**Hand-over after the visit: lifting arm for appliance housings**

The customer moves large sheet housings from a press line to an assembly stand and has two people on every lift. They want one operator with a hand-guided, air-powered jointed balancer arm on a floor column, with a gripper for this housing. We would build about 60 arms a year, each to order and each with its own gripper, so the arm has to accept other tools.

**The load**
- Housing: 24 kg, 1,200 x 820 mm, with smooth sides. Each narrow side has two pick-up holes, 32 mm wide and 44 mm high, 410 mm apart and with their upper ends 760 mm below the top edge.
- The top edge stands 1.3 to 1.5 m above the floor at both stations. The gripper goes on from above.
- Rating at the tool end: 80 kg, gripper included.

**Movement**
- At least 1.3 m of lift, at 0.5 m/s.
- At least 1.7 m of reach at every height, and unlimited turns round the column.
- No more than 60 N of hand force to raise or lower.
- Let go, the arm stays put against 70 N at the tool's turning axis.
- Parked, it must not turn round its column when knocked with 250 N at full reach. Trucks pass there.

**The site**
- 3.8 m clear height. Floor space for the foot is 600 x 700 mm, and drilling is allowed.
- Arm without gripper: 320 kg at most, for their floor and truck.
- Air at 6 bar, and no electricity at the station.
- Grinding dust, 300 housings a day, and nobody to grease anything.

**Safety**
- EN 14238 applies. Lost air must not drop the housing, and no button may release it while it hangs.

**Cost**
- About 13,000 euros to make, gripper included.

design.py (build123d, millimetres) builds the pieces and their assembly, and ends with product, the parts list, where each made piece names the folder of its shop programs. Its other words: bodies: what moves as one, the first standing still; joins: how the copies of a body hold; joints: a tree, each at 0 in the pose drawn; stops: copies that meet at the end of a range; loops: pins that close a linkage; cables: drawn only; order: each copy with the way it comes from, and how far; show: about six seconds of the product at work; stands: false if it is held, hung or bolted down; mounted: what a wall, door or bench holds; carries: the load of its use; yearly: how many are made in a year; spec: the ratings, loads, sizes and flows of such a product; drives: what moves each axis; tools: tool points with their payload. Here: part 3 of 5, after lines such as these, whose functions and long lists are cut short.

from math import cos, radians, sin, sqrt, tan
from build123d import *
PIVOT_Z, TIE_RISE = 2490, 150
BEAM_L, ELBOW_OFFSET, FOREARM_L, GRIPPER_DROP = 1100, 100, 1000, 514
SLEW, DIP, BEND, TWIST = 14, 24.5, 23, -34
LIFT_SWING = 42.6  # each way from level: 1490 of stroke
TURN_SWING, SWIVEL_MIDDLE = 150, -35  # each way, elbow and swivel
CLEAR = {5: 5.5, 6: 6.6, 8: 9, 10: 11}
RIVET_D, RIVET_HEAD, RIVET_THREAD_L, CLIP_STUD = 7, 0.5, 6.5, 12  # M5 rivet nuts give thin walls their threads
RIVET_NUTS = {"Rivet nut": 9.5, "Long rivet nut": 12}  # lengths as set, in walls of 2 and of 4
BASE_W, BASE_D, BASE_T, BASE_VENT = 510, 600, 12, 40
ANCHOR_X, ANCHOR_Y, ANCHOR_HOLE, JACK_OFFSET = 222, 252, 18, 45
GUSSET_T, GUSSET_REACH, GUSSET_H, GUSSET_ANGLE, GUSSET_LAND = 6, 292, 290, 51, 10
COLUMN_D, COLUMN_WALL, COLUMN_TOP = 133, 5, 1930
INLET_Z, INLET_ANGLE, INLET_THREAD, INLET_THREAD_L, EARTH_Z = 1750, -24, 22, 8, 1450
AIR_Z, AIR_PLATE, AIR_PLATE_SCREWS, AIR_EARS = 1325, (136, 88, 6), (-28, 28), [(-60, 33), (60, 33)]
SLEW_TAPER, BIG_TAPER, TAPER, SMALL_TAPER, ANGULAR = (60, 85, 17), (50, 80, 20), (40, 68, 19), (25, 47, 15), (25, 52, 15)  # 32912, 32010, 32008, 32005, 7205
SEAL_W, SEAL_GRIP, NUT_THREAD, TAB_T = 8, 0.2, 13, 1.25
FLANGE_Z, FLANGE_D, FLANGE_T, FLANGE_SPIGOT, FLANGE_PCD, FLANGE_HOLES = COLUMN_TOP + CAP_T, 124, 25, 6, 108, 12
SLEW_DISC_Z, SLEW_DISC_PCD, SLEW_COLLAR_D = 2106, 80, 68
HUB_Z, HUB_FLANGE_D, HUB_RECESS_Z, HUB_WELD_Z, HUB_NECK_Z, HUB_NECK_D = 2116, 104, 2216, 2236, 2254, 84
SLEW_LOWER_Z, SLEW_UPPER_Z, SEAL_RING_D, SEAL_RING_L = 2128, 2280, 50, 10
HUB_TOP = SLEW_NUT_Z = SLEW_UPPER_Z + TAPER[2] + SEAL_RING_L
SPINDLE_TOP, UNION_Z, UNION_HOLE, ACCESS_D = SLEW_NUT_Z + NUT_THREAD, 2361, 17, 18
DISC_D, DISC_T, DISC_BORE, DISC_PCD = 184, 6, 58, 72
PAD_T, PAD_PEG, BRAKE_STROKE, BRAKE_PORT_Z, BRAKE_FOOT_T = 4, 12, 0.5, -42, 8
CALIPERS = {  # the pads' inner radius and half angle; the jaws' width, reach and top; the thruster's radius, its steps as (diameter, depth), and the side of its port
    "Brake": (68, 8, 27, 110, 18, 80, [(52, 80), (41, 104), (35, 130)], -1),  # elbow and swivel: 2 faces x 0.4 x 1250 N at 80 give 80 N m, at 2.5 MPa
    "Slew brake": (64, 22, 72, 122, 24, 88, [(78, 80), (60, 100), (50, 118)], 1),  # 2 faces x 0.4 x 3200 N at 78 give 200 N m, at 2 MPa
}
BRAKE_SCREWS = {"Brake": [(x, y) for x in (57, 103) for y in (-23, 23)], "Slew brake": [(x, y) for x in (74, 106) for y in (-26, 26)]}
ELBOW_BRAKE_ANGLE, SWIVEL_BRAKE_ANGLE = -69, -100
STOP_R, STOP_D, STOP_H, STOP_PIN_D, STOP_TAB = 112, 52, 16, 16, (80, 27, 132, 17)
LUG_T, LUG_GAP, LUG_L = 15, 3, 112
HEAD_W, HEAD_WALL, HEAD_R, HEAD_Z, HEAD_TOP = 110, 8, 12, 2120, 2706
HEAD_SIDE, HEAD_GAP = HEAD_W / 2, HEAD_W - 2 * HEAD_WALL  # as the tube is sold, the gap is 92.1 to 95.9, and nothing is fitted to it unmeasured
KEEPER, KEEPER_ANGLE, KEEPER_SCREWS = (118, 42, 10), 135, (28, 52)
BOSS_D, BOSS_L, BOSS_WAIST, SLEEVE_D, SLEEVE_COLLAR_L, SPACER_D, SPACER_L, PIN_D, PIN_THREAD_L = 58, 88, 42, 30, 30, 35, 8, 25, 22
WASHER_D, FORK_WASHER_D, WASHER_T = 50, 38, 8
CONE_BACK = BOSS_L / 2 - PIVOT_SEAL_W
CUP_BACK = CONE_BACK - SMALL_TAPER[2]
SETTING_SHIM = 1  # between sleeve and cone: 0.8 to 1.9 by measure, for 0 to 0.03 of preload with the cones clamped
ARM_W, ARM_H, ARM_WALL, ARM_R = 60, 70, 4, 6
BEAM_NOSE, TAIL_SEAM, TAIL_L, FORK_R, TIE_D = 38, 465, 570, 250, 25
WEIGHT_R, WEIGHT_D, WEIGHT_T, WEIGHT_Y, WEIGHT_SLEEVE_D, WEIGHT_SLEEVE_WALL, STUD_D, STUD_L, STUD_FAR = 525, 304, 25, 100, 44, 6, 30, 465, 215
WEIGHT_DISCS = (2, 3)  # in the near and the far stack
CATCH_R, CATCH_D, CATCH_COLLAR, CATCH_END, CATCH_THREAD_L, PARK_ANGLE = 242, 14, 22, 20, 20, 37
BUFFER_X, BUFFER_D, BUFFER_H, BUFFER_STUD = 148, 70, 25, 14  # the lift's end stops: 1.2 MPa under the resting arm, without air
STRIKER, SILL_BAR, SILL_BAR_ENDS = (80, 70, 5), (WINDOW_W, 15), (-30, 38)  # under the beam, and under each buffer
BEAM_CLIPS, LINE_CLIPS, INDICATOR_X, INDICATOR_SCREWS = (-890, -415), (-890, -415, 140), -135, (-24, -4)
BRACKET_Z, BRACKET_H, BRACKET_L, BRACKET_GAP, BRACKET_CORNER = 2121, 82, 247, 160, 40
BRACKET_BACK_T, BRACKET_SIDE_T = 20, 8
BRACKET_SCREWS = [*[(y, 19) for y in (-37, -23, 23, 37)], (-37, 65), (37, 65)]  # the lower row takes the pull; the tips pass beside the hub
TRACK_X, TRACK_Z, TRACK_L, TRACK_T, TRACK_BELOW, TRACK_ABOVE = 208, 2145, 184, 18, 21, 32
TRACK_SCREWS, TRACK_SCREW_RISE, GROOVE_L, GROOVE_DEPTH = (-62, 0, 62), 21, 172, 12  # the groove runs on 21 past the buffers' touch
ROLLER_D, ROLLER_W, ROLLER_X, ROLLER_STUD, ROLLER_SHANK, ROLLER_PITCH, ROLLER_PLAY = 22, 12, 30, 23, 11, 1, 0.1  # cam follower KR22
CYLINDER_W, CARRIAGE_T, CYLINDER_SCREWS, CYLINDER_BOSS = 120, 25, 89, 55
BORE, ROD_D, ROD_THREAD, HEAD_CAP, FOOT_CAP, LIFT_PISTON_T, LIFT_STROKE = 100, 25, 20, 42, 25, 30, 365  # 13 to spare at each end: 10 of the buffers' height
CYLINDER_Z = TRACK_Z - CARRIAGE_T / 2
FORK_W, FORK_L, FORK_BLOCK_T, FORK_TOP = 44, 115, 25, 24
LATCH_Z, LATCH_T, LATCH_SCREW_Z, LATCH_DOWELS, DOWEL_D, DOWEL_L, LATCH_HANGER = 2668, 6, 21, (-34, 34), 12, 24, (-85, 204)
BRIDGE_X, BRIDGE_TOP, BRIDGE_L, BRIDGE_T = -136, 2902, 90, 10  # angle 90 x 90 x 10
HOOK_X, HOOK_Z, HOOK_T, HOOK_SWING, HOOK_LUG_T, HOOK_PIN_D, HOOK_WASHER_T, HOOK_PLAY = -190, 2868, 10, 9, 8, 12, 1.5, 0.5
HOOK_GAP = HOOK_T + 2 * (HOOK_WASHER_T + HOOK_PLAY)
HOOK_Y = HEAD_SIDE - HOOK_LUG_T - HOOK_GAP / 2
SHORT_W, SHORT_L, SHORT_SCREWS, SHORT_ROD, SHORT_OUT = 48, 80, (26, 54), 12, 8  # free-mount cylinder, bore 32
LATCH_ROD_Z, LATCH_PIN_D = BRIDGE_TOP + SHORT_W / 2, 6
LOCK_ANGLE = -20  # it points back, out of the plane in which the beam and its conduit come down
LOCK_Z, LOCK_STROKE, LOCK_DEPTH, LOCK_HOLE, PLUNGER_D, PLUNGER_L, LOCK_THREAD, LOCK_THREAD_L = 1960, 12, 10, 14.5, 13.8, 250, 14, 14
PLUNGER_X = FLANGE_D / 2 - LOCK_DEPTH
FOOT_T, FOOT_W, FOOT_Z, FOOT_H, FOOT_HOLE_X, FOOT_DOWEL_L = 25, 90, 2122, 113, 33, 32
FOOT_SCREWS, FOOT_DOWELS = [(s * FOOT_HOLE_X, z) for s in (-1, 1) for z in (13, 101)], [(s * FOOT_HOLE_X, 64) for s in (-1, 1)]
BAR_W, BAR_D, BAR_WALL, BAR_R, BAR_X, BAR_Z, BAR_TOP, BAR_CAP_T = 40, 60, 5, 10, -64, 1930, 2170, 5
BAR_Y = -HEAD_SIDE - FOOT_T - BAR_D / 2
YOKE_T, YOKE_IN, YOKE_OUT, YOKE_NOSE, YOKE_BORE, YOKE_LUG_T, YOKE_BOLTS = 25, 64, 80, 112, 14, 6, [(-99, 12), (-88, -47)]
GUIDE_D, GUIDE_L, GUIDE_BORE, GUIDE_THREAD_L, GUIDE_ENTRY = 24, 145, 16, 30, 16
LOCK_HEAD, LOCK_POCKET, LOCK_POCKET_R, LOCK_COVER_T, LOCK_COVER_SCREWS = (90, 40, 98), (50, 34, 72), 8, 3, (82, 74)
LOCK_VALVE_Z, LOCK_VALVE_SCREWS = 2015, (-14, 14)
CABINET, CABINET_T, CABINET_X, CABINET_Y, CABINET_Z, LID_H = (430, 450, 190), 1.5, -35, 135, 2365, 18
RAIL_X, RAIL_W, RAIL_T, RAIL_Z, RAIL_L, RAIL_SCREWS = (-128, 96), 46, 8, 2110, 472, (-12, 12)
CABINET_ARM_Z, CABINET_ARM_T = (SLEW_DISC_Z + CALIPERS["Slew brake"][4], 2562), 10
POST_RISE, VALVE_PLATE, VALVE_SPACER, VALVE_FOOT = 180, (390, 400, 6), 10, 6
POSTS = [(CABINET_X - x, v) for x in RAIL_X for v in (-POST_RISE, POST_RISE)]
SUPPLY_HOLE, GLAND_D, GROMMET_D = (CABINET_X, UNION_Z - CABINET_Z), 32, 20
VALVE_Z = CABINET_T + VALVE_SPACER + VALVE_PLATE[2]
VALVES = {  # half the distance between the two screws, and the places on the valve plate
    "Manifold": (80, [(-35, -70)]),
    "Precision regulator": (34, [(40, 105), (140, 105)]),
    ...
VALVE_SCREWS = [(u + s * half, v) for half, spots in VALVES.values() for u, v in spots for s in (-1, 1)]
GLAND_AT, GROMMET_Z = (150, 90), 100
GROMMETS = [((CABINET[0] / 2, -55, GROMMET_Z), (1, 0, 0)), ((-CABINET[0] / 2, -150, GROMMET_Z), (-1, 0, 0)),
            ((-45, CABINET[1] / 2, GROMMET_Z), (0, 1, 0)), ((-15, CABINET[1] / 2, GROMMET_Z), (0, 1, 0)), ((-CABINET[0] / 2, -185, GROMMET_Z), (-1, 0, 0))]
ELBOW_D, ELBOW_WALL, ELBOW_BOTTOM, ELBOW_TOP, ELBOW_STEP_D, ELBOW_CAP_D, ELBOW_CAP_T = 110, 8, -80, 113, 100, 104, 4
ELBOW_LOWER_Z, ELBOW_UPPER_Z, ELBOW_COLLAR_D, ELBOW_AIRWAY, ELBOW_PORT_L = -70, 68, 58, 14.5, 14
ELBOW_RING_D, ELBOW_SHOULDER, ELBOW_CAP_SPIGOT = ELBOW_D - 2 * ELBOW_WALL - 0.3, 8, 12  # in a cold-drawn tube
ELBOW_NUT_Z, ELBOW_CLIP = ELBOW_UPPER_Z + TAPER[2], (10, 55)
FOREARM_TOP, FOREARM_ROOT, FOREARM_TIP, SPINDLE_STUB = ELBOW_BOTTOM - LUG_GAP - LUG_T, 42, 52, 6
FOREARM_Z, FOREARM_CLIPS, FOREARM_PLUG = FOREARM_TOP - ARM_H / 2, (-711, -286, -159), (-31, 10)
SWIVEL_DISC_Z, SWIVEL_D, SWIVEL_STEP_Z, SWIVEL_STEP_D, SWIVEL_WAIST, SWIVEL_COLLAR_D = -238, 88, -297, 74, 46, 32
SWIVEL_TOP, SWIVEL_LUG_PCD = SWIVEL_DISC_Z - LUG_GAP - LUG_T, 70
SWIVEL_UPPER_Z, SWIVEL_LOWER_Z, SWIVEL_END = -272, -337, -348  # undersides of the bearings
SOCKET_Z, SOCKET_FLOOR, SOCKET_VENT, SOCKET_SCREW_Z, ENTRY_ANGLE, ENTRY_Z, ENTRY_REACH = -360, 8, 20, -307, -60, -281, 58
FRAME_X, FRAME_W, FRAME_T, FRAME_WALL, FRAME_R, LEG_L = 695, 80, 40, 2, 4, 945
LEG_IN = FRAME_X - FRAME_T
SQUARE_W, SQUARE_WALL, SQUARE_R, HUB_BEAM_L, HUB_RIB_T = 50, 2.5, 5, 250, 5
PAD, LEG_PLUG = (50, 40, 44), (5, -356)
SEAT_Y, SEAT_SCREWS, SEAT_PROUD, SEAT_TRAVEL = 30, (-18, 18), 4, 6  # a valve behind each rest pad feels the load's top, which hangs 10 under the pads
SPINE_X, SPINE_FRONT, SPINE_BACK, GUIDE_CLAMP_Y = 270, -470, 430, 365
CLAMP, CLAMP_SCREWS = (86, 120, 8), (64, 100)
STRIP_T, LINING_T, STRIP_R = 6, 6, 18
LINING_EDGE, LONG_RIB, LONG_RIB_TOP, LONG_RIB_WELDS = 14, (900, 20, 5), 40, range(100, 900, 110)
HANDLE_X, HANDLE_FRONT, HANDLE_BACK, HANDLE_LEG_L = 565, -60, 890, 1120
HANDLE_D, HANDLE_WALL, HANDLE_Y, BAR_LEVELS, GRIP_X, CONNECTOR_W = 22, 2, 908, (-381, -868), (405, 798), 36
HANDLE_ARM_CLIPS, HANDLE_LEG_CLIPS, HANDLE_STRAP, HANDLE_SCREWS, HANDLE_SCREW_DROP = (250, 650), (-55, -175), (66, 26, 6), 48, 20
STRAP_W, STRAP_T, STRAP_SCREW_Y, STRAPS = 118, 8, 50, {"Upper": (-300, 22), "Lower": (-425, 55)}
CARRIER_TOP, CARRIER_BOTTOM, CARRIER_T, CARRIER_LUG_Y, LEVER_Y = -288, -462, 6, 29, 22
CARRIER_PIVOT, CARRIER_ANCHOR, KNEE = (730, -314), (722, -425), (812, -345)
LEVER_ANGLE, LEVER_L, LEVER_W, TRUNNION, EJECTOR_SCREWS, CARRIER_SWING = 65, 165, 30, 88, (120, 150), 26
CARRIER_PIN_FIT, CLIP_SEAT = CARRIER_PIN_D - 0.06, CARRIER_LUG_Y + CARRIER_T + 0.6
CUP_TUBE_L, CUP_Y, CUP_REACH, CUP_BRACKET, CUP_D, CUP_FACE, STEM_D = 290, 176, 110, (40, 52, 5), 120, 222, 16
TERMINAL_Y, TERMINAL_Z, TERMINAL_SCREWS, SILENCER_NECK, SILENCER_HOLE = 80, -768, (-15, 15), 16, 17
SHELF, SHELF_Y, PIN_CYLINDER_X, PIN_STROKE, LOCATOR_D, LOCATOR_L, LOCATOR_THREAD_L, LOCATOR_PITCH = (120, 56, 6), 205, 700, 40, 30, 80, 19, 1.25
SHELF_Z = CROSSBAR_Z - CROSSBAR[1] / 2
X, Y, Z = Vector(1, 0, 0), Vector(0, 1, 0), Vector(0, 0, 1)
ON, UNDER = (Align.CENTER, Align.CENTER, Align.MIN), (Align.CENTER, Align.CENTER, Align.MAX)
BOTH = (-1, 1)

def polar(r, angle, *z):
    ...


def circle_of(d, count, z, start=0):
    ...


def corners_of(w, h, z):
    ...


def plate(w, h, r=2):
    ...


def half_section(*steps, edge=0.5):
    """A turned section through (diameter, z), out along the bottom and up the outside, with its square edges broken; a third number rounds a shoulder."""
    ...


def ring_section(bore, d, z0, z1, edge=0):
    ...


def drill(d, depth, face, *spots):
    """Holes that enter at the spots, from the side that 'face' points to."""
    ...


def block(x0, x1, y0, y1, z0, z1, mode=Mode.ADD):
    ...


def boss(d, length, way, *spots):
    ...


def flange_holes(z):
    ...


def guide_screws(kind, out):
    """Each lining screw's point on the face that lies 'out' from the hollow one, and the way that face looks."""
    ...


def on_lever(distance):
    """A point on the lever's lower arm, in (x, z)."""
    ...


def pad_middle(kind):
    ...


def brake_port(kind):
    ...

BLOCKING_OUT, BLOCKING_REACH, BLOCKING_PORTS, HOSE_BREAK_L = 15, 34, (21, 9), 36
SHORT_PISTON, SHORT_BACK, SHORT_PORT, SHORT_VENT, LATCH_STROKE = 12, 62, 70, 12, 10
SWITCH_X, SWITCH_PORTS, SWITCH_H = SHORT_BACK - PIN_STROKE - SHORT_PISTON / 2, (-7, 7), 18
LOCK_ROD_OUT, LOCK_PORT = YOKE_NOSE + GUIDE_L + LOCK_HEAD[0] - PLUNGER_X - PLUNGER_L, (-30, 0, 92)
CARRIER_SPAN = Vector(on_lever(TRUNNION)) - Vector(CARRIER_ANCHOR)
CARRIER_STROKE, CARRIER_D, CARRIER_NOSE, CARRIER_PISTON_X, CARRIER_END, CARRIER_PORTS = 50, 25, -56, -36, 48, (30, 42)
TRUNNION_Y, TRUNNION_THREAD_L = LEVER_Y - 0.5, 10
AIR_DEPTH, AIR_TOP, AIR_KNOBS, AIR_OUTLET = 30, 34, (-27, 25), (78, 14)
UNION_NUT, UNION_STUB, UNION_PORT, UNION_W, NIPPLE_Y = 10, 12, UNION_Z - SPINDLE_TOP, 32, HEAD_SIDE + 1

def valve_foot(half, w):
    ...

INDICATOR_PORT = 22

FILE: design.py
SEAT_W, SEAT_COLLAR_Z, SEAT_PORTS = 16, 24, [(x, -14, 12) for x in (-5, 5)]


def make_seat_valve():
    """Shut by its spring until the load's top presses the plunger in by 2"""
    with BuildPart() as part:
        valve_foot(SEAT_SCREWS[1], SEAT_W)
        block(-10, 10, -SEAT_W / 2, SEAT_W / 2, 0, 36)
        boss(6, 6, Y, *SEAT_PORTS)
        drill(10, 6 + SEAT_TRAVEL, Z, (0, 0, SEAT_COLLAR_Z + 6))
        drill(8, 6, Z, (0, 0, 36))
    return part.part


def make_seat_plunger():
    low, high, tip = SEAT_COLLAR_Z, SEAT_COLLAR_Z + 6, PAD[2] + SEAT_PROUD
    with BuildPart() as part:
        revolve(half_section((0, low), (9.9, low), (9.9, high), (7.9, high), (7.9, tip, 2), (0, tip), edge=0), Axis.Z)
    return part.part


def make_silencer(thread, thread_l, neck, neck_l, d, length):
    with BuildPart() as part:
        revolve(half_section((0, -thread_l), (thread, -thread_l), (thread, 0), (neck, 0), (neck, neck_l), (d, neck_l), (d, neck_l + length, d / 5), (0, neck_l + length), edge=0), Axis.Z)
    return part.part


def make_valve_block(w, h, out, screws, exhaust=None):
    """A cased group of valves, screwed on from behind."""
    with BuildPart() as part:
        extrude(plate(w, h, 4), out)
        with Locations((0, 0, out)):
            Box(w - 12, h - 12, 2, align=UNDER, mode=Mode.SUBTRACT)
        drill(5, 12, -Z, *[(x, 0, 0) for x in screws])
        if exhaust:
            drill(exhaust, 12, -Z, (0, 0, 0))
    return part.part


EJECTOR_AT, EJECTOR_L, EJECTOR_PORTS, EJECTOR_PORT_L = (92, 38, 13), 112, (104, 118), 18  # blow-off and vacuum signal


def make_ejector():
    with BuildPart() as part:
        block(EJECTOR_SCREWS[0] - 10, EJECTOR_SCREWS[1] + 10, -10, EJECTOR_AT[1], 0, VALVE_FOOT)
        boss(25, EJECTOR_L, X, EJECTOR_AT)
        boss(8, EJECTOR_PORT_L, Z, *[(x, *EJECTOR_AT[1:]) for x in EJECTOR_PORTS])
        drill(CLEAR[5], VALVE_FOOT, Z, *[(x, 0, VALVE_FOOT) for x in EJECTOR_SCREWS])
    return part.part


CUP_OUT, STEM_BACK = CUP_FACE - CUP_REACH - CUP_BRACKET[2], -34


def make_cup_stem():
    """Its ball joint lets the cup tilt 15 degrees; it is drawn rigid"""
    back = CUP_OUT - 28
    with BuildPart() as part:
        revolve(half_section((6, STEM_BACK), (10, STEM_BACK), (10, -22), (STEM_D, -22), (STEM_D, 24), (12, 24), (12, back - 12), (24, back - 12), (48, back - 5), (48, back), (6, back)), Axis.Z)
    return part.part


def make_suction_cup():
    back = CUP_OUT - 28
    with BuildPart() as part:
        revolve(half_section((6, back), (66, back), (96, back + 7), (114, back + 17), (CUP_D, CUP_OUT), (CUP_D - 6, CUP_OUT), (92, back + 16), (56, back + 12), (6, back + 12), edge=0), Axis.Z)
    return part.part


def make_corner_connector():
    """This and the other bought tube clamps are drawn without their slits and screws"""
    half = CONNECTOR_W / 2
    with BuildPart() as part:
        boss(34, CONNECTOR_W, X, (-half, 0, 0))
        boss(32, 48, -Z, (0, 0, 0))
        block(-8, 8, -7, 7, 0, 26)  # the lug of its clamping screw
        drill(HANDLE_D, CONNECTOR_W, X, (half, 0, 0))
        drill(HANDLE_D, 48 - half, -Z, (0, 0, -48))
    return part.part


CONNECTOR_FOOT = -HANDLE_SCREW_DROP - 10


def make_flange_connector():
    w, back = HANDLE_STRAP[0] / 2, HANDLE_BACK - HANDLE_Y
    with BuildPart() as part:
        block(-w, w, back, 16, CONNECTOR_FOOT, 16)
        drill(HANDLE_D, 2 * w, X, (w, 0, 0))
        drill(6, -CONNECTOR_FOOT, -Z, (0, 0, CONNECTOR_FOOT))
        drill(6, 14, -Y, *[(s * HANDLE_SCREWS / 2, back, -HANDLE_SCREW_DROP) for s in BOTH])
    return part.part


def make_enabling_valve():
    with BuildPart() as part:
        block(-15, 15, -15, 15, -30, 15)
        block(-45, 40, -14, 14, -58, -26)
        drill(HANDLE_D, 30, X, (15, 0, 0))
    return part.part


CONTROL_Z, CONTROL_W, CONTROL_H, CONTROL_Y, CONTROL_CLAMPS = -450, 60, 285, -48, (-30, -255)
CONTROL_BACK = CONTROL_Y + CONTROL_W / 2


def make_control_box():
    """Stop, grip, set down, release and park."""
    with BuildPart() as part:
        extrude(Pos(0, CONTROL_Y) * plate(CONTROL_W, CONTROL_W, 6), -CONTROL_H)
        drill(6, 12, Y, *[(0, CONTROL_BACK, z) for z in CONTROL_CLAMPS])
        boss(22, 10, -X, *[(-30, CONTROL_Y, -40 - 45 * k) for k in range(1, 5)])
        boss(36, 22, -X, (-30, CONTROL_Y, -40))
    return part.part


def make_box_clamp():
    with BuildPart() as part:
        block(-16, 16, CONTROL_BACK, 17, -10, 10)
        boss(6, 10, -Y, (0, CONTROL_BACK, 0))
        drill(HANDLE_D, 20, Z, (0, 0, 10))
    return part.part


THUMB_PORT = (0, -30, 0)


def make_thumb_lever():
    """Works the second enabling valve, which is 1910 above the floor at the top of the stroke."""
    with BuildPart() as part:
        revolve(ring_section(HANDLE_D, 30, -9, 9), Axis.Z)
        block(-80, -12, -7, 7, -7, 7)
        block(-14, 10, THUMB_PORT[1], -12, -9, 9)
    return part.part


STOP_BOX = (70, 40, 40)


def make_stop_box():
    """Stop and park once more, on the lower bar, for the raised arm"""
    with BuildPart() as part:
        extrude(Plane.YZ * plate(*STOP_BOX[1:], 5), STOP_BOX[0] / 2, both=True)
        boss(30, 18, Y, (-17, STOP_BOX[1] / 2, 0))
        boss(22, 10, Y, (18, STOP_BOX[1] / 2, 0))
        drill(HANDLE_D, STOP_BOX[0], X, (STOP_BOX[0] / 2, 0, 0))
    return part.part


# ---------------------------------------------------------------- Frames of the links

HEAD = Rot(0, 0, SLEW)
LOCK = HEAD * Rot(0, 0, LOCK_ANGLE)
BEAM = HEAD * Pos(0, 0, PIVOT_Z) * Rot(0, -DIP, 0)
TIE = Pos(0, 0, TIE_RISE) * BEAM
FORK = BEAM * Pos(FORK_R, 0, 0) * Rot(0, DIP, 0)
CYLINDER = HEAD * Pos(FORK_R * cos(radians(DIP)), 0, CYLINDER_Z)
ELBOW = BEAM * Pos(-BEAM_L, 0, 0) * Rot(0, DIP, 0)
ELBOW_AXIS = ELBOW * Pos(-ELBOW_OFFSET, 0, 0)
FOREARM = ELBOW_AXIS * Rot(0, 0, BEND)
WRIST = FOREARM * Pos(-FOREARM_L, 0, 0)
SWIVEL = WRIST * Rot(0, 0, TWIST + SWIVEL_BRAKE_ANGLE)
GRIPPER = WRIST * Pos(0, 0, -GRIPPER_DROP) * Rot(0, 0, TWIST)
SIDES = {"right": GRIPPER, "left": GRIPPER * Rot(0, 0, 180)}
BOX = HEAD * Plane((CABINET_X, CABINET_Y, CABINET_Z), x_dir=-X, z_dir=Y).location
UPRIGHT, OVER = Rot(90, 0, 0), Rot(180, 0, 0)  # a plate stood up, thick toward -y; a piece turned over


def point(frame, *spot):
    return [round(v, 3) for v in (frame * Pos(*spot)).position]


def toward(frame, way):
    return [round(v, 6) for v in ((frame * Pos(way)).position - frame.position).normalized()]


def seats(frame, face, *spots, x=None):
    """Places at the spots, with z along 'face'."""
    return [frame * Plane(spot, x_dir=x, z_dir=face).location for spot in spots]


def cheeks(frame, gap, t, x=0, z=0):
    """Two upright plates, one each side of the gap: the near one, then the far one."""
    return [frame * Pos(x, y, z) * UPRIGHT for y in (-gap / 2, gap / 2 + t)]


# ---------------------------------------------------------------- Assembly, in the order of fitting

PLACES, BODIES, JOINS, JOINTS, LOOPS, STOPS, DRIVES = {}, {"base": []}, [], [], [], [], []


def last(piece, back=0):
    return f"{piece}-{len(PLACES[piece]) - back}"


def copy_of(body, piece, place):
    PLACES.setdefault(piece, []).append(place)
    BODIES.setdefault(body, []).append(last(piece))
    return last(piece)


def put(body, piece, *places, way=Z, travel=40, **joins):
    """Fits copies from their own 'way'. weld=, press=, crimp=, clamp= or glue= name what each is joined to: a copy, or a piece's latest copy."""
    steps = []
    for place in places:
        name = copy_of(body, piece, place)
        JOINS.extend([name, last(other) if other in PLACES else other, how] for how, others in joins.items() for other in others)
        step = {"put": [name], "from": toward(place, way), "travel": travel}
        if steps and steps[-1]["from"] == step["from"] and piece in (*SCREWS, *RIVET_NUTS, "Nut M8"):
            steps[-1]["put"].append(name)
        else:
            steps.append(step)
    return steps


def unit(place, *parts, way=Z, travel=40):
    """The parts of one bought unit, as (body, piece) or (body, piece, place), fitted together."""
    return [{"put": [copy_of(body, piece, own[0] if own else place) for body, piece, *own in parts], "from": toward(place, way), "travel": travel}]


def group(name, frame, way, travel, *steps):
    """Built aside, then fitted as one."""
    return [{"group": name, "steps": sum(steps, [])}, {"put": ["@" + name], "from": toward(frame, way), "travel": travel}]


def joint(name, kind, on, moves, frame, axis, **more):
    JOINTS.append({"name": name, "type": kind, "on": on, "moves": moves, "at": point(frame, 0, 0, 0), "axis": toward(frame, axis), **more})


def loop(first, second, frame, **more):
    LOOPS.append({"between": [first, second], "at": point(frame, 0, 0, 0), "axis": toward(frame, Y), **more})


def bearing(name, place, inner, outer, housing, travel=40):
    """Both rings; the outer one is pressed into the housing, and the inner one slides on its spindle."""
    steps = unit(place, (inner, name + " inner"), (outer, name + " outer"), travel=travel)
    JOINS.append([last(name + " outer"), last(housing), "press"])
    return steps


def locknut(body, place, nut="Locknut", washer="Tab washer", travel=40):
    return put(body, washer, place, travel=travel) + put(body, nut, place * Pos(0, 0, TAB_T), travel=travel)


def pivot_bearings(frame, link, holder, boss_copy):
    """Two taper roller bearings, back to back. They are set on the bench before the seals go in: clamped on a dummy pin with the thickest shim,
    their end play is read on a dial, and the shim is changed for one that is thinner by as much."""
    far, near = (frame * Plane((0, 0, 0), z_dir=s * Y).location for s in (1, -1))
    steps = []
    for side in (far, near):
        steps += unit(side * Pos(0, 0, CUP_BACK), (holder, "Pivot bearing inner"), (link, "Pivot bearing outer"), travel=30)
        JOINS.append([last("Pivot bearing outer"), boss_copy, "press"])
        if side is far:
            steps += put(holder, "Pivot sleeve", near * Pos(0, 0, -SETTING_SHIM / 2), travel=75)
            steps += put(holder, "Setting shim", near * Pos(0, 0, CUP_BACK - SETTING_SHIM), travel=30)
    for side in (far, near):
        steps += put(link, "Pivot seal", side * Pos(0, 0, CONE_BACK), travel=15, press=[boss_copy]) + put(holder, "Pivot spacer", side * Pos(0, 0, CONE_BACK), travel=15)
    return steps


def pivot_pin(frame, holder, way, travel, washer="Pivot washer", keeper=False):
    """Shims, slid in from 'way', fill what is measured between the spacers and the cheeks. The pin is short of the narrowest pair of cheeks,
    so that its end screws clamp cheeks, shims, spacers, cones and sleeve as one stack."""
    near, far = (frame * Plane((0, s * HEAD_SIDE, 0), x_dir=X, z_dir=s * Y).location for s in BOTH)
    steps = put(holder, "Side shim", *[seats(frame, s * Y, (0, s * (CONE_BACK + SPACER_L), 0), x=way)[0] for s in BOTH], way=X, travel=travel)
    steps += put(holder, "Pivot pin", frame * UPRIGHT, travel=HEAD_W + 10)
    steps += put(holder, washer, far, travel=15) + put(holder, "Pivot screw", far * Pos(0, 0, WASHER_T))
    if keeper:
        near, t = near * Rot(0, 0, KEEPER_ANGLE), KEEPER[2]
        return steps + put(holder, "Pin keeper", near) + put(holder, "Pivot screw", near * Pos(0, 0, t)) + put(holder, "Keeper screw", *[near * Pos(x, 0, t) for x in KEEPER_SCREWS])
    return steps + put(holder, washer, near) + put(holder, "Pivot screw", near * Pos(0, 0, WASHER_T))


BRAKE_PORTS = {}


def released(*axes):
    """The pads of these axes' brakes, lifted off their discs."""
    return {f"{axis} {which} pad": BRAKE_STROKE for axis in axes for which in ("lower", "upper")}


def brake(axis, body, disc, kind="Brake"):
    """A caliper is slid over the disc's rim and screwed on; 'disc' is the middle of the disc's underside, with x toward the caliper."""
    pads = dict(zip(released(axis), (disc * OVER, disc * Pos(0, 0, DISC_T))))
    port, face = brake_port(kind)
    head, way = (-LUG_GAP - LUG_T - BRAKE_FOOT_T, -Z) if kind == "Brake" else (CALIPERS[kind][4] + CABINET_ARM_T, Z)
    for pad, place in pads.items():
        joint(pad, "slide", body, pad, place * Pos(pad_middle(kind), 0, 0), Z, range=[0, BRAKE_STROKE], holds_by="load")
    BRAKE_PORTS[axis] = seats(disc, face, port, x=-Z)[0]
    return (unit(disc, (body, kind + " body"), *[(pad, kind + " pad", place) for pad, place in pads.items()], way=X, travel=80)
            + put(body, "Brake screw", *seats(disc, way, *[(*spot, head) for spot in BRAKE_SCREWS[kind]]), travel=25)
            + put(body, "Air elbow", BRAKE_PORTS[axis], travel=10))


def stop(body, pin, disc):
    """The pin's step, which comes before the coat, and that of its sleeve."""
    place = disc * Pos(STOP_R, 0, 0)
    return put(body, pin, place, way=-Z, weld=[pin.replace("stop pin", "disc")]), put(body, "Stop sleeve", place * OVER, press=[pin])


def rivet_nuts(body, wall, *places):
    return put(body, "Long rivet nut" if wall in ("Beam", "Forearm") else "Rivet nut", *places, travel=15, crimp=[wall])


def on_rivet_nuts(body, piece, wall, *places):
    return rivet_nuts(body, wall, *places) + put(body, piece, *[place * Pos(0, 0, RIVET_HEAD) for place in places], travel=15)


def clips(body, piece, wall, frame, face, along, *spots):
    return on_rivet_nuts(body, piece, wall, *seats(frame, face, *spots, x=along))


INLET = seats(Rot(0, 0, INLET_ANGLE), X, (COLUMN_D / 2, 0, INLET_Z), x=-Z)[0]
SLEW_BEARING = HEAD * Pos(0, 0, SLEW_LOWER_Z + SLEW_TAPER[2]) * OVER

def column():
    air, earth = (Pos(0, -COLUMN_D / 2, z) * UPRIGHT for z in (AIR_Z, EARTH_Z))
    face = air * Pos(0, 0, AIR_PLATE[2])
    knobs = seats(face, Y, *[(x, AIR_TOP, AIR_DEPTH) for x in AIR_KNOBS])
    spindle = Pos(0, 0, FLANGE_Z) * LOCK
    disc = Pos(0, 0, SLEW_DISC_Z) * LOCK * Rot(0, 0, 180)
    gussets = [Rot(0, 0, turn + s * GUSSET_ANGLE) * Pos(COLUMN_D / 2, GUSSET_T / 2, BASE_T) * UPRIGHT for turn in (0, 180) for s in BOTH]
    return [
        put("base", "Base plate", Pos()),
        put("base", "Column", Pos(0, 0, BASE_T), weld=["Base plate"]),
        put("base", "Gusset", *gussets, way=X + Y, weld=["Base plate", "Column"]),
        put("base", "Column cap", Pos(0, 0, COLUMN_TOP) * LOCK, weld=["Column"]),
        put("base", "Floor anchor", *[Pos(spot) for spot in corners_of(2 * ANCHOR_X, 2 * ANCHOR_Y, BASE_T)]),
        put("base", "Air unit plate", air),
        put("base", "Air plate screw", *[face * Pos(0, y, 0) for y in AIR_PLATE_SCREWS]),
        unit(face, ("base", "Air unit"), ("base", "Shut-off knob", knobs[0]), ("base", "Regulator knob", knobs[1])),
        put("base", "Valve screw", *[face * Pos(*ear, VALVE_FOOT) for ear in AIR_EARS]),
        put("base", "Earthing washer", earth),
        put("base", "Earthing screw", earth * Pos(0, 0, 1.6)),
        put("base", "Slew spindle", spindle),
        put("base", "Spindle screw", *[spindle * Pos(spot) for spot in flange_holes(FLANGE_T)], travel=45),  # 10.9, at 30 N m: the flange stays shut to 5000 N m
        put("base", "Slew disc", disc, travel=230),
        put("base", "Disc screw", *[disc * Pos(spot) for spot in circle_of(SLEW_DISC_PCD, 6, DISC_T)]),
        put("base", "Slew seal", HEAD * Pos(0, 0, HUB_Z + 1), travel=220, press=["Slew spindle"]),  # its steel insert grips the collar, and its lip runs in the hub
        put("base", "Slew bearing inner", SLEW_BEARING, way=-Z, travel=210, press=["Slew spindle"]),  # warmed to 100 C, it drops on to its seat
    ]


SILLS = [HEAD * Pos(0, 0, PIVOT_Z) * Rot(0, 0, turn) * Rot(0, LIFT_SWING, 0) * Pos(BUFFER_X, 0, -ARM_H / 2 - STRIKER[2] - BUFFER_H) for turn in (180, 0)]


def head():
    steps = [
        group("head", HEAD, Z, 230,
              put("head", "Head tube", HEAD * Pos(0, 0, HEAD_Z)),
              put("head", "Head hub", HEAD * Pos(0, 0, HUB_Z), way=-Z, travel=210, weld=["Head tube"]),
              put("head", "Sill bar", *SILLS, way=X, travel=60, weld=["Head tube"]),
              put("head", "Cabinet arm", *[HEAD * Pos(0, 0, z) for z in CABINET_ARM_Z], way=Y, weld=["Head tube"]),
              put("head", "Slew bearing outer", SLEW_BEARING, press=["Head hub"])),
        bearing("Taper bearing", HEAD * Pos(0, 0, SLEW_UPPER_Z), "base", "head", "Head hub", travel=440),
        put("base", "Seal ring", HEAD * Pos(0, 0, SLEW_NUT_Z - SEAL_RING_L), travel=420),
        put("head", "Hub seal", HEAD * Pos(0, 0, HUB_TOP - 1 - SEAL_W), travel=420, press=["Head hub"]),
        locknut("base", LOCK * Pos(0, 0, SLEW_NUT_Z), travel=420),
        unit(HEAD * Pos(0, 0, SPINDLE_TOP), ("base", "Union stem"), ("head", "Union housing"), travel=430),
        put("base", "Inlet elbow", INLET),
        put("head", "Union nipple", *seats(HEAD, Y, (0, NIPPLE_Y, UNION_Z)), travel=60),
        put("head", "Lift buffer", *SILLS, travel=20),
        brake("slew", "head", HEAD * Pos(0, 0, SLEW_DISC_Z) * Rot(0, 0, 90), "Slew brake"),
    ]
    joint("slew", "hinge", "base", "head", HEAD * Pos(0, 0, SLEW_LOWER_Z), Z, holds_by=[last("Slew brake pad"), "Slew disc-1"], after={"slew lock": -LOCK_STROKE, **released("slew")})
    return steps


def on_lock(reach):
    """On the plunger's axis, with z outward and x up."""
    return seats(LOCK, -X, (-reach, 0, LOCK_Z), x=Z)[0]


LOCK_END = YOKE_NOSE + GUIDE_L + LOCK_HEAD[0]
LOCK_VALVE = seats(HEAD, X, (BAR_X + BAR_W / 2, BAR_Y, LOCK_VALVE_Z), x=Z)[0]
LOCK_FITTING = seats(on_lock(LOCK_END), -X, LOCK_PORT, x=-Z)[0]


def slew_lock():
    foot, lock_head = HEAD * Pos(0, -HEAD_SIDE, FOOT_Z) * UPRIGHT, on_lock(YOKE_NOSE + GUIDE_L)
    yoke, cover = LOCK_Z - YOKE_T / 2, lock_head * Pos(0, -LOCK_HEAD[1] / 2, LOCK_HEAD[0] / 2) * UPRIGHT
    steps = [
        group("slew lock", LOCK, -Y, 150,
              put("head", "Lock bar", HEAD * Pos(BAR_X, BAR_Y, BAR_Z)),
              put("head", "Lock foot", foot, way=-Z, weld=["Lock bar"]),
              put("head", "Lock lug", *[HEAD * Pos(0, 0, z) for z in (yoke - YOKE_LUG_T, yoke + YOKE_T)], way=Y - X, weld=["Lock bar"]),
              put("head", "Bar cap", HEAD * Pos(BAR_X, BAR_Y, BAR_TOP), weld=["Lock bar", "Lock foot"]),
              group("lock yoke", LOCK, Y, 100, put("head", "Lock yoke", LOCK * Pos(0, 0, yoke)), put("head", "Lock guide", on_lock(YOKE_NOSE), weld=["Lock yoke"])),
              put("head", "Yoke screw", *[HEAD * Pos(*spot, yoke + YOKE_T + YOKE_LUG_T) for spot in YOKE_BOLTS], travel=60),  # 10.9, at 60 N m, with the plunger in its hole
              put("head", "Yoke nut", *[HEAD * Pos(*spot, yoke - YOKE_LUG_T) * OVER for spot in YOKE_BOLTS]),
              group("steady screw", LOCK, X, 40,
                    put("head", "Steady screw", *seats(LOCK, X, (FLANGE_D / 2 + 0.3 + SCREWS["Steady screw"][2], 0, LOCK_Z))),
                    put("head", "Steady nut", *seats(LOCK, X, (YOKE_OUT, 0, LOCK_Z)), way=-Z)),
              put("head", "Guide nut", lock_head * OVER, way=-Z),
              put("head", "Lock head", lock_head),
              put("head", "Lock valve", LOCK_VALVE),
              put("head", "Valve screw", *[LOCK_VALVE * Pos(x, 0, VALVE_FOOT) for x in LOCK_VALVE_SCREWS], travel=12)),
        put("head", "Foot dowel", *[foot * Pos(*spot, -HEAD_WALL) for spot in FOOT_DOWELS], press=["Head tube"]),
        put("head", "Foot screw", *[foot * Pos(*spot, FOOT_T) for spot in FOOT_SCREWS]),  # 10.9, at 55 N m: the foot stays shut to 950 N m
        group("lock cylinder", LOCK, -X, 305,
              unit(on_lock(LOCK_END), ("head", "Lock cylinder"), ("plunger", "Lock rod")),
              put("plunger", "Lock plunger", on_lock(PLUNGER_X), way=-Z)),
        put("head", "Lock throttle", LOCK_FITTING, travel=10),
        put("head", "Lock cover", cover),
        put("head", "Cover screw", *[cover * Pos(spot) for spot in corners_of(*LOCK_COVER_SCREWS, LOCK_COVER_T)], travel=15),
    ]
    joint("slew lock", "slide", "head", "plunger", LOCK * Pos(-PLUNGER_X, 0, LOCK_Z), X, range=[-LOCK_STROKE, 0])
    DRIVES.append({"joint": "slew lock", "by": ["Lock cylinder-1", "Lock rod-1"], "rated": 150, "peak": 170, "speed": 50})
    return steps


INDICATOR = BEAM * Pos(INDICATOR_X, -ARM_W / 2 - RIVET_HEAD, 0) * UPRIGHT
LIFT_RANGE = [round(DIP - LIFT_SWING, 1), round(DIP + LIFT_SWING, 1)]


def parallelogram():
    top, tie_end = ARM_H / 2, TIE * Pos(-BEAM_L, 0, 0)
    catch = BEAM * Pos(-CATCH_R, -ARM_W / 2, 0) * UPRIGHT
    main, upper, lower = HEAD * Pos(0, 0, PIVOT_Z), HEAD * Pos(0, 0, PIVOT_Z + TIE_RISE), ELBOW * Pos(0, 0, TIE_RISE)
    disc = ELBOW_AXIS * Rot(0, 0, ELBOW_BRAKE_ANGLE + 180) * Pos(0, 0, ELBOW_BOTTOM)
    steps = [
        group("beam", HEAD, Z, 330,
              put("beam", "Beam", BEAM),
              put("beam", "Pivot boss", *[BEAM * Pos(x, 0, 0) * UPRIGHT for x in (0, -BEAM_L, FORK_R)], travel=85, weld=["Beam"]),
              put("beam", "Beam tail", BEAM, way=X, weld=["Beam"]),
              put("beam", "Weight sleeve", BEAM * Pos(WEIGHT_R, 0, 0) * UPRIGHT, travel=150, weld=["Beam tail"]),
              put("beam", "Striker", *seats(BEAM, -Z, *[(s * BUFFER_X, 0, -top) for s in BOTH], x=X), weld=["Beam"]),
              pivot_bearings(main, "beam", "head", "Pivot boss-1"),
              pivot_bearings(ELBOW, "beam", "elbow", "Pivot boss-2"),
              pivot_bearings(FORK, "beam", "piston", "Pivot boss-3"),
              put("beam", "Catch pin", *seats(BEAM, Y, (-CATCH_R, ARM_W / 2, 0)), travel=70),
              put("beam", "Catch washer", catch),
              put("beam", "Catch screw", catch * Pos(0, 0, 4)),
              put("beam", "Arm plug", *seats(BEAM, X, (TAIL_L, 0, 0), x=Y), press=["Beam tail"]),
              rivet_nuts("beam", "Beam", *[INDICATOR * Pos(x, 0, -RIVET_HEAD) for x in INDICATOR_SCREWS]),
              put("beam", "Brake indicator", INDICATOR),
              put("beam", "Indicator screw", *[INDICATOR * Pos(x, 0, VALVE_FOOT) for x in INDICATOR_SCREWS]),
              put("beam", "Air elbow", INDICATOR * Pos(INDICATOR_PORT, 0, VALVE_FOOT) * Rot(0, 0, 90)),
              clips("beam", "Conduit clip", "Beam", BEAM, -Z, X, *[(x, 0, -top) for x in BEAM_CLIPS]),
              clips("beam", "Line clip", "Beam", BEAM, Z, X, *[(x, 0, top) for x in LINE_CLIPS])),
        pivot_pin(main, "head", Z, 240, keeper=True),
        group("tie rod", HEAD, Z, 120,
              put("tie rod", "Tie rod", TIE),
              put("tie rod", "Pivot boss", TIE * UPRIGHT, way=X, weld=["Tie rod"]),
              put("tie rod", "Pivot boss", tie_end * UPRIGHT, way=-X, weld=["Tie rod"]),
              pivot_bearings(upper, "tie rod", "head", "Pivot boss-4"),
              pivot_bearings(lower, "tie rod", "elbow", "Pivot boss-5")),
        pivot_pin(upper, "head", Z, 90),
        group("elbow", ELBOW, -X, 100,
              put("elbow", "Elbow housing", ELBOW_AXIS),
              put("elbow", "Upper elbow ring", ELBOW_AXIS, travel=70, weld=["Elbow housing"]),
              put("elbow", "Lower elbow ring", ELBOW_AXIS, way=-Z, weld=["Elbow housing"]),
              put("elbow", "Elbow cheek", *cheeks(ELBOW, HEAD_GAP, HEAD_WALL), way=X, weld=["Elbow housing"]),
              put("elbow", "Elbow disc", disc, way=-Z, weld=["Elbow housing", "Lower elbow ring"]),
              *stop("elbow", "Elbow stop pin", disc),
              put("elbow", "Line clip", *seats(ELBOW, -Y, (ELBOW_CLIP[0], -HEAD_SIDE, ELBOW_CLIP[1]), x=X), travel=15),
              bearing("Elbow bearing", ELBOW_AXIS * Pos(0, 0, ELBOW_LOWER_Z + BIG_TAPER[2]) * OVER, "forearm", "elbow", "Lower elbow ring"),
              put("elbow", "Elbow seal", ELBOW_AXIS * Pos(0, 0, ELBOW_BOTTOM + 1), way=-Z, press=["Lower elbow ring"])),
        pivot_pin(ELBOW, "elbow", X, 60),
        pivot_pin(lower, "elbow", X, 60),
    ]
    joint("lift", "hinge", "head", "beam", main, Y, range=LIFT_RANGE, after={"latch": HOOK_SWING})
    joint("tie", "hinge", "head", "tie rod", upper, Y)
    joint("level", "hinge", "beam", "elbow", ELBOW, Y)
    loop("tie rod", "elbow", lower)
    STOPS.extend({"joint": "lift", "at": end, "between": [f"Striker-{k}", f"Lift buffer-{k}"]} for k, end in enumerate(LIFT_RANGE, 1))
    return steps


ELBOW_LUG = FOREARM * Rot(0, 0, ELBOW_BRAKE_ANGLE) * Pos(0, 0, FOREARM_TOP)
ELBOW_FITTING = ELBOW_AXIS * Pos(0, 0, ELBOW_TOP + ELBOW_CAP_T) * Rot(0, 0, -150)
UNDER_ELBOW = FOREARM * Pos(0, 0, FOREARM_TOP - ARM_H - SPINDLE_STUB) * OVER
ENTRY = seats(SWIVEL * Rot(0, 0, ENTRY_ANGLE), X, (SWIVEL_D / 2, 0, ENTRY_Z), x=Z)[0]


def forearm():
    tube = FOREARM * Pos(0, 0, FOREARM_Z)
    post = WRIST * Rot(0, 0, SWIVEL_MIDDLE + SWIVEL_BRAKE_ANGLE + 180)
    disc, lug = post * Pos(0, 0, SWIVEL_DISC_Z), SWIVEL * Pos(0, 0, SWIVEL_TOP)
    steps = [
        group("forearm", FOREARM, -Z, 200,
              put("forearm", "Forearm", tube),
              put("forearm", "Elbow spindle", FOREARM, travel=85, weld=["Forearm"]),
              put("forearm", "Elbow lug", ELBOW_LUG, travel=205, weld=["Forearm"]),
              put("forearm", "Swivel post", post, way=-Z, travel=90, weld=["Forearm"]),
              put("forearm", "Arm plug", *seats(tube, X, (FOREARM_ROOT, 0, 0), x=Y), *seats(tube, -X, (-FOREARM_L - FOREARM_TIP, 0, 0), x=Y), travel=15, press=["Forearm"]),
              put("forearm", "Blanking plug", *seats(tube, -Y, (FOREARM_PLUG[0], -ARM_W / 2, FOREARM_PLUG[1])), travel=15),
              clips("forearm", "Conduit clip", "Forearm", tube, -Z, X, *[(x, 0, -ARM_H / 2) for x in FOREARM_CLIPS]),
              put("forearm", "Swivel fitting", UNDER_ELBOW)),
        bearing("Taper bearing", ELBOW_AXIS * Pos(0, 0, ELBOW_UPPER_Z), "forearm", "elbow", "Upper elbow ring", travel=70),
        locknut("forearm", FOREARM * Pos(0, 0, ELBOW_NUT_Z)),
        brake("elbow", "forearm", ELBOW_LUG * Pos(0, 0, LUG_T + LUG_GAP)),
    ]
    ends = [s * TURN_SWING - BEND for s in BOTH]  # folded right back, the gripper clears the column only if the operator turns it aside
    joint("elbow", "hinge", "elbow", "forearm", ELBOW_AXIS, Z, range=ends, holds_by=[last("Brake pad"), "Elbow disc-1"], after={"swivel": -180 - TWIST, **released("elbow")})
    STOPS.extend({"joint": "elbow", "at": end, "between": ["Elbow lug-1", "Stop sleeve-1"]} for end in ends)
    steps += [
        put("elbow", "Elbow cap", ELBOW_AXIS * Pos(0, 0, ELBOW_TOP)),
        put("elbow", "Cap screw", *seats(ELBOW_AXIS, Y, (0, ELBOW_RING_D / 2 + ELBOW_WALL, ELBOW_TOP - ELBOW_CAP_SPIGOT / 2)), travel=15),
        put("elbow", "Cap elbow", ELBOW_FITTING),
        put("forearm", "Swivel spindle", post, way=-Z),
        group("swivel disc", WRIST, -Z, 125, put("forearm", "Swivel disc", disc), *stop("forearm", "Swivel stop pin", disc)),
        put("forearm", "Swivel screw", *seats(disc, -Z, *circle_of(DISC_PCD, 6, 0))),
        group("swivel", WRIST, -Z, 120,
              put("gripper", "Swivel housing", SWIVEL),
              bearing("Swivel bearing", SWIVEL * Pos(0, 0, SWIVEL_UPPER_Z), "forearm", "gripper", "Swivel housing"),
              put("gripper", "Swivel lug", lug),
              put("gripper", "Lug screw", *[lug * Pos(spot) for spot in circle_of(SWIVEL_LUG_PCD, 6, LUG_T)]),
              put("gripper", "Conduit entry", ENTRY)),
        put("forearm", "Swivel sleeve", WRIST, way=-Z, travel=80),
        bearing("Swivel bearing", SWIVEL * Pos(0, 0, SWIVEL_LOWER_Z + ANGULAR[2]) * OVER, "forearm", "gripper", "Swivel housing"),
        locknut("forearm", post * Pos(0, 0, SWIVEL_LOWER_Z) * OVER, "Swivel locknut", "Swivel tab washer"),
        brake("swivel", "gripper", SWIVEL * Pos(0, 0, SWIVEL_DISC_Z)),
    ]
    ends = [SWIVEL_MIDDLE + s * TURN_SWING - TWIST for s in BOTH]
    joint("swivel", "hinge", "forearm", "gripper", WRIST * Pos(0, 0, SWIVEL_UPPER_Z), Z, range=ends, holds_by=[last("Brake pad"), "Swivel disc-1"], after=released("swivel"))
    STOPS.extend({"joint": "swivel", "at": end, "between": ["Swivel lug-1", "Stop sleeve-2"]} for end in ends)
    return steps


LIFT_FORCE = 0.6 * 3.1416 * (BORE ** 2 - ROD_D ** 2) / 4  # N, 6 bar on the rod side
BLOCKING_VALVE = seats(CYLINDER, X, (CYLINDER_W / 2, 0, -HEAD_CAP / 2), x=-Z)[0]
HOSE_BREAK = seats(BLOCKING_VALVE, X, (BLOCKING_REACH, 0, BLOCKING_OUT), x=Y)[0]


def lift_drive():
    back = seats(HEAD, X, (HEAD_SIDE, 0, BRACKET_Z), x=Y)[0]
    tracks = [HEAD * Plane((TRACK_X, s * BRACKET_GAP / 2, TRACK_Z), x_dir=s * X, z_dir=-s * Y).location for s in BOTH]
    weights = [BEAM * Plane((WEIGHT_R, s * WEIGHT_Y, 0), z_dir=s * Y).location for s in BOTH]
    steps = [
        group("cylinder bracket", HEAD, X, 60,
              put("head", "Bracket back", back),
              put("head", "Bracket side", *cheeks(HEAD, BRACKET_GAP, BRACKET_SIDE_T, HEAD_SIDE, BRACKET_Z), way=X, weld=["Bracket back"])),
        put("head", "Bracket screw", *[back * Pos(*spot, BRACKET_BACK_T) for spot in BRACKET_SCREWS]),
        group("lift cylinder", HEAD, -Z, 540,
              unit(CYLINDER, ("carriage", "Lift cylinder"), ("carriage", "Lift barrel"), ("piston", "Lift rod", FORK)),
              put("carriage", "Carriage", CYLINDER, travel=400),
              put("carriage", "Carriage screw", *[CYLINDER * Pos(spot) for spot in corners_of(CYLINDER_SCREWS, CYLINDER_SCREWS, CARRIAGE_T)], travel=50),
              *[put("carriage", "Cam follower", *seats(CYLINDER, s * Y, *[(k * ROLLER_X, s * CYLINDER_W / 2, CARRIAGE_T / 2) for k in BOTH])) for s in BOTH],
              put("head", "Roller track", *tracks, way=-Z),
              put("piston", "Rod nut", FORK * Pos(0, 0, -FORK_L) * OVER, way=-Z, travel=50),
              group("fork", FORK, Z, 40,
                    put("piston", "Fork block", FORK * Pos(0, 0, -FORK_L)),
                    put("piston", "Fork cheek", *cheeks(FORK, HEAD_GAP, HEAD_WALL), way=Y, weld=["Fork block"]))),
        put("head", "Track screw", *[track * Pos(x, TRACK_SCREW_RISE, -BRACKET_SIDE_T) * OVER for track in tracks for x in TRACK_SCREWS]),
        put("carriage", "Blocking valve", BLOCKING_VALVE, travel=15),
        put("carriage", "Hose-break valve", HOSE_BREAK, travel=15),
        pivot_pin(FORK, "piston", Z, 50, "Fork washer"),
        put("beam", "Weight stud", BEAM * Pos(WEIGHT_R, STUD_FAR, 0) * UPRIGHT, travel=340),
        put("beam", "Weight disc", *[side * Pos(0, 0, k * WEIGHT_T) for side, discs in zip(weights, WEIGHT_DISCS) for k in range(discs)], travel=120),
        put("beam", "Weight nut", *[side * Pos(0, 0, discs * WEIGHT_T) for side, discs in zip(weights, WEIGHT_DISCS)], travel=80),
    ]
    run, rise = polar(FORK_R, DIP)
    joint("carriage", "slide", "head", "carriage", CYLINDER * Pos(0, 0, CARRIAGE_T / 2), X, range=[round(TRACK_X + s * ((GROOVE_L - ROLLER_D) / 2 - ROLLER_X) - run, 1) for s in BOTH])
    joint("piston", "slide", "carriage", "piston", CYLINDER, Z, range=[round(s * LIFT_STROKE / 2 - rise, 1) for s in BOTH])
    loop("piston", "beam", FORK)
    moment = round(LIFT_FORCE * FORK_R / 1000)  # with the beam level; like the load's moment, it falls with the cosine of the dip
    DRIVES.append({"joint": "lift", "by": ["Lift cylinder-1", "Lift rod-1"], "rated": round(0.95 * moment), "peak": moment, "speed": 26})  # rated: less the friction of the seals
    return steps


LATCH_CYLINDER = HEAD * Pos(BRIDGE_X, HOOK_Y, LATCH_ROD_Z)
LATCH_PORT = LATCH_CYLINDER * Pos(SHORT_PORT, 0, SHORT_W / 2 + 10)


def latch():
    pivot, lug = HEAD * Pos(HOOK_X, HOOK_Y, HOOK_Z), HEAD * Pos(HOOK_X, HEAD_SIDE, HOOK_Z) * UPRIGHT
    plates = cheeks(HEAD, HEAD_W, LATCH_T, z=LATCH_Z)
    outside, level = HEAD_SIDE + LATCH_T, LATCH_Z + LATCH_SCREW_Z
    steps = [
        group("latch", HEAD, Z, 120,
              put("head", "Latch bridge", HEAD * Pos(BRIDGE_X, 0, BRIDGE_TOP) * Rot(-90, 0, 0)),
              put("head", "Hook lug", *cheeks(pivot, HOOK_GAP, HOOK_LUG_T), way=-X, weld=["Latch bridge"]),
              put("head", "Latch plate", plates[0], weld=["Latch bridge"]),
              put("head", "Latch plate", plates[1], way=-Z, weld=["Latch bridge"]),
              put("hook", "Hook", pivot * Pos(0, HOOK_T / 2, 0) * UPRIGHT, way=-X, travel=80),
              put("head", "Hook washer", *cheeks(pivot, HOOK_GAP - 2 * HOOK_WASHER_T, HOOK_WASHER_T), way=-X, travel=50),
              put("head", "Hook screw", lug, travel=50),
              put("head", "Hook nut", lug * OVER),
              unit(LATCH_CYLINDER, ("head", "Latch cylinder"), ("latch rod", "Latch rod")),
              put("head", "Latch cylinder screw", *seats(HEAD, -Z, *[(BRIDGE_X + x, HOOK_Y, BRIDGE_TOP - BRIDGE_T) for x in SHORT_SCREWS]), travel=20),
              put("head", "Air elbow", LATCH_PORT),
              put("head", "Vent silencer", LATCH_PORT * Pos(SHORT_VENT - SHORT_PORT, 0, 0))),
        *[put("head", "Latch dowel", *seats(HEAD, s * Y, *[(x, s * (outside - DOWEL_L), level) for x in LATCH_DOWELS]), press=["Head tube"]) for s in BOTH],
        *[put("head", "Latch screw", *seats(HEAD, s * Y, (0, s * outside, level))) for s in BOTH],
    ]
    joint("latch", "hinge", "head", "hook", pivot, -Y, range=[0, HOOK_SWING])
    joint("latch rod", "slide", "head", "latch rod", LATCH_CYLINDER, -X, range=[0, LATCH_STROKE])
    loop("hook", "latch rod", HEAD * Pos(HOOK_X, HOOK_Y, LATCH_ROD_Z), type="slot", along=[0, 0, 1])
    DRIVES.append({"joint": "latch", "by": ["Latch cylinder-1", "Latch rod-1"], "rated": 24, "peak": 26, "speed": 45})
    return steps


def cabinet():
    rails = [HEAD * Plane((x, CABINET_Y - RAIL_T, RAIL_Z + RAIL_L / 2), x_dir=-X, z_dir=Y).location for x in RAIL_X]
    valves = BOX * Pos(0, 0, VALVE_Z)
    return [
        put("head", "Cabinet rail", *rails),
        put("head", "Rail screw", *seats(HEAD, Y, *[(x + dx, CABINET_Y, z + CABINET_ARM_T / 2) for x in RAIL_X for dx in RAIL_SCREWS for z in CABINET_ARM_Z])),
        put("head", "Cabinet", BOX),
        put("head", "Conduit gland", *seats(BOX, -X, (-CABINET[0] / 2, *GLAND_AT)), travel=10),
        put("head", "Grommet", *[seats(BOX, face, spot)[0] for spot, face in [*GROMMETS, ((*SUPPLY_HOLE, 0), -Z)]], travel=10),
        put("head", "Plate spacer", *[BOX * Pos(*spot, CABINET_T) for spot in POSTS], travel=200),
        group("valve plate", BOX, Z, 200,
              put("head", "Valve plate", valves * Pos(0, 0, -VALVE_PLATE[2])),
              put("head", "Plate grommet", valves * Pos(*SUPPLY_HOLE)),
              *[put("head", piece, *[valves * Pos(*spot) for spot in spots]) for piece, (_, spots) in VALVES.items()],
              put("head", "Valve screw", *[valves * Pos(*spot, VALVE_FOOT) for spot in VALVE_SCREWS], travel=60)),
        put("head", "Spacer post", *[valves * Pos(*spot) for spot in POSTS], travel=210),
        put("head", "Cabinet lid", BOX * Pos(0, 0, CABINET[2] + CABINET_T) * OVER, way=-Z),
        put("head", "Lid screw", *[BOX * Pos(*spot, CABINET[2] + CABINET_T) for spot in POSTS]),
    ]


def lined_guide(kind, place, welded_to, way=-X):
    """The strip's steps, which come before any plastic, and those of its lining."""
    strip = put("gripper", kind + " strip", place, way=way, weld=[welded_to])
    lining = put("gripper", kind + " lining", place, way=-X)
    screws = [place * Plane(spot, z_dir=face).location for spot, face in guide_screws(kind, STRIP_T + LINING_T)]
    return strip, lining + put("gripper", "Lining screw", *screws, travel=15)


def bolts(piece, grip, *places):
    """Screws from these places through a stack that is 'grip' thick, and their self-locking nuts. Over thin tubes they get 3.5 N m."""
    return put("gripper", piece, *places, travel=SCREWS[piece][2] + 5) + put("gripper", "Nut M8", *[place * Pos(0, 0, -grip) * OVER for place in places], travel=40)


def clamp_bolts(piece, frame, top, bottom):
    return bolts(piece, top - bottom, *[frame * Pos(spot) for spot in corners_of(*CLAMP_SCREWS, top)])


def hanging_guide(kind, s):
    clamp, t = GRIPPER * Pos(SPINE_X, s * GUIDE_CLAMP_Y, 0), CLAMP[2]
    place = clamp * Rot(0, 0, s * 90) * Pos(CLAMP[1] / 2 + STRIP_T, 0, t)
    seat = put("gripper", "Guide foot", clamp)
    strip, lining = lined_guide(kind, place, "Guide foot", X)
    if kind == "Long":
        strip += put("gripper", "Long rib", *seats(place, X, (0, 0, -LONG_RIB_TOP), x=-Z), weld=["Long strip"])
    return (group(kind.lower() + " guide", GRIPPER, -Z, 30, seat, strip) + put("gripper", "Clamp plate", clamp * Pos(0, 0, t + SQUARE_W))
            + clamp_bolts("Guide clamp screw", clamp, 2 * t + SQUARE_W, 0) + lining)


def lever_frame(side):
    """At the knee: x down the lever's lower arm, the cups toward -z."""
    return side * Pos(KNEE[0], 0, KNEE[1]) * Rot(0, LEVER_ANGLE, 0)


def cup_seats(side):
    return seats(lever_frame(side), -Z, *[(LEVER_L + LEVER_W / 2, s * CUP_Y, -CUP_REACH - CUP_BRACKET[2]) for s in BOTH])


def ejector_seat(side):
    return lever_frame(side) * Pos(0, -LEVER_Y - CARRIER_T, 0) * UPRIGHT


def carrier_cylinder_seat(side):
    x, z = on_lever(TRUNNION)
    return seats(side, (-CARRIER_SPAN.Y, 0, CARRIER_SPAN.X), (x, 0, z), x=(CARRIER_SPAN.X, 0, CARRIER_SPAN.Y))[0]


def cup_carrier(name, side):
    """The cylinder draws its rod in, and the cups swing in against the load's side."""
    lever, barrel, rod = (f"{name} {what}" for what in ("carrier", "carrier cylinder", "carrier rod"))
    middle, cylinder = lever_frame(side) * Pos(LEVER_L + LEVER_W / 2, 0, 0), carrier_cylinder_seat(side)
    pivot, anchor = (side * Pos(x, 0, z) for x, z in (CARRIER_PIVOT, CARRIER_ANCHOR))
    near, far = cheeks(side, 2 * LEVER_Y, CARRIER_T)
    near_bushes, far_bushes = zip(*[cheeks(at, 2 * LEVER_Y, CARRIER_T) for at in (pivot, cylinder)])

    def pin(at):
        return put("gripper", "Carrier pin", at * UPRIGHT, travel=85) + put("gripper", "E-clip", *[at * UPRIGHT * Pos(0, 0, z) for z in (CLIP_SEAT, -CLIP_SEAT - 1)], way=X, travel=15)

    def cup(seat):
        return (group(f"{lever} cup {len(PLACES.get('Cup stem', [])) + 1}", seat, Z, 50, unit(seat, (lever, "Cup stem"), (lever, "Suction cup")), put(lever, "Stem nut", seat, way=-Z, travel=50))
                + put(lever, "Stem nut", seat * Pos(0, 0, -CUP_BRACKET[2]) * OVER))

    steps = group(lever + " unit", side, X, 60,
                  put("gripper", "Carrier base", *seats(side, X, (FRAME_X, 0, 0), x=Y)),
                  put("gripper", "Carrier lug", *cheeks(side, 2 * CARRIER_LUG_Y, CARRIER_T), way=X, weld=["Carrier base"]),
                  group(lever, side, X, 140,
                        put(lever, "Cup tube", middle * UPRIGHT),
                        put(lever, "Carrier lever", near, far, way=Y - X * 0.47, weld=["Cup tube"]),
                        put(lever, "Cup bracket", *[middle * Rot(0, 0, s * 90) * Pos(CUP_TUBE_L / 2, 0, 0) for s in BOTH], way=X, weld=["Cup tube"]),
                        put(lever, "Lever bush", *near_bushes, travel=10, press=[last("Carrier lever", 1)]),
                        put(lever, "Lever bush", *far_bushes, way=-Z, travel=10, press=["Carrier lever"]),
                        unit(cylinder, (barrel, "Carrier cylinder"), (rod, "Carrier rod"), way=-X, travel=140),
                        *[put(barrel, "Trunnion screw", *seats(cylinder, s * Y, (0, s * TRUNNION_Y, 0)), travel=20) for s in BOTH],
                        *[cup(seat) for seat in cup_seats(side)],
                        put(lever, "Ejector", ejector_seat(side)),
                        put(lever, "Valve screw", *[ejector_seat(side) * Pos(x, 0, VALVE_FOOT) for x in EJECTOR_SCREWS])),
                  pin(pivot),
                  pin(anchor))
    for which, (z, _) in STRAPS.items():
        strap = seats(side, -X, (LEG_IN, 0, z), x=Y)[0]
        steps += put("gripper", which + " strap", strap) + bolts("Strap screw", FRAME_T + 2 * STRAP_T, *[strap * Pos(s * STRAP_SCREW_Y, 0, STRAP_T) for s in BOTH])
    joint(lever, "hinge", "gripper", lever, pivot, Y, range=[0, CARRIER_SWING])
    joint(barrel, "hinge", lever, barrel, cylinder, Y)
    joint(rod, "slide", barrel, rod, cylinder, X, range=[0, CARRIER_STROKE])
    loop(rod, "gripper", anchor)
    DRIVES.append({"joint": lever, "by": [last("Carrier cylinder"), last("Carrier rod")], "rated": 15, "peak": 17, "speed": 60})
    return steps


def terminal_seat(side):
    return seats(side, X, (FRAME_X + STRAP_T, TERMINAL_Y, TERMINAL_Z), x=Y)[0]


def pin_cylinder_seat(side, s):
    return side * Pos(PIN_CYLINDER_X, s * SHELF_Y, SHELF_Z - SHORT_W / 2) * OVER


def pin_switch_seat(side, s):
    return seats(pin_cylinder_seat(side, s), s * Y, (SWITCH_X, s * SHORT_W / 2, 0), x=X)[0]
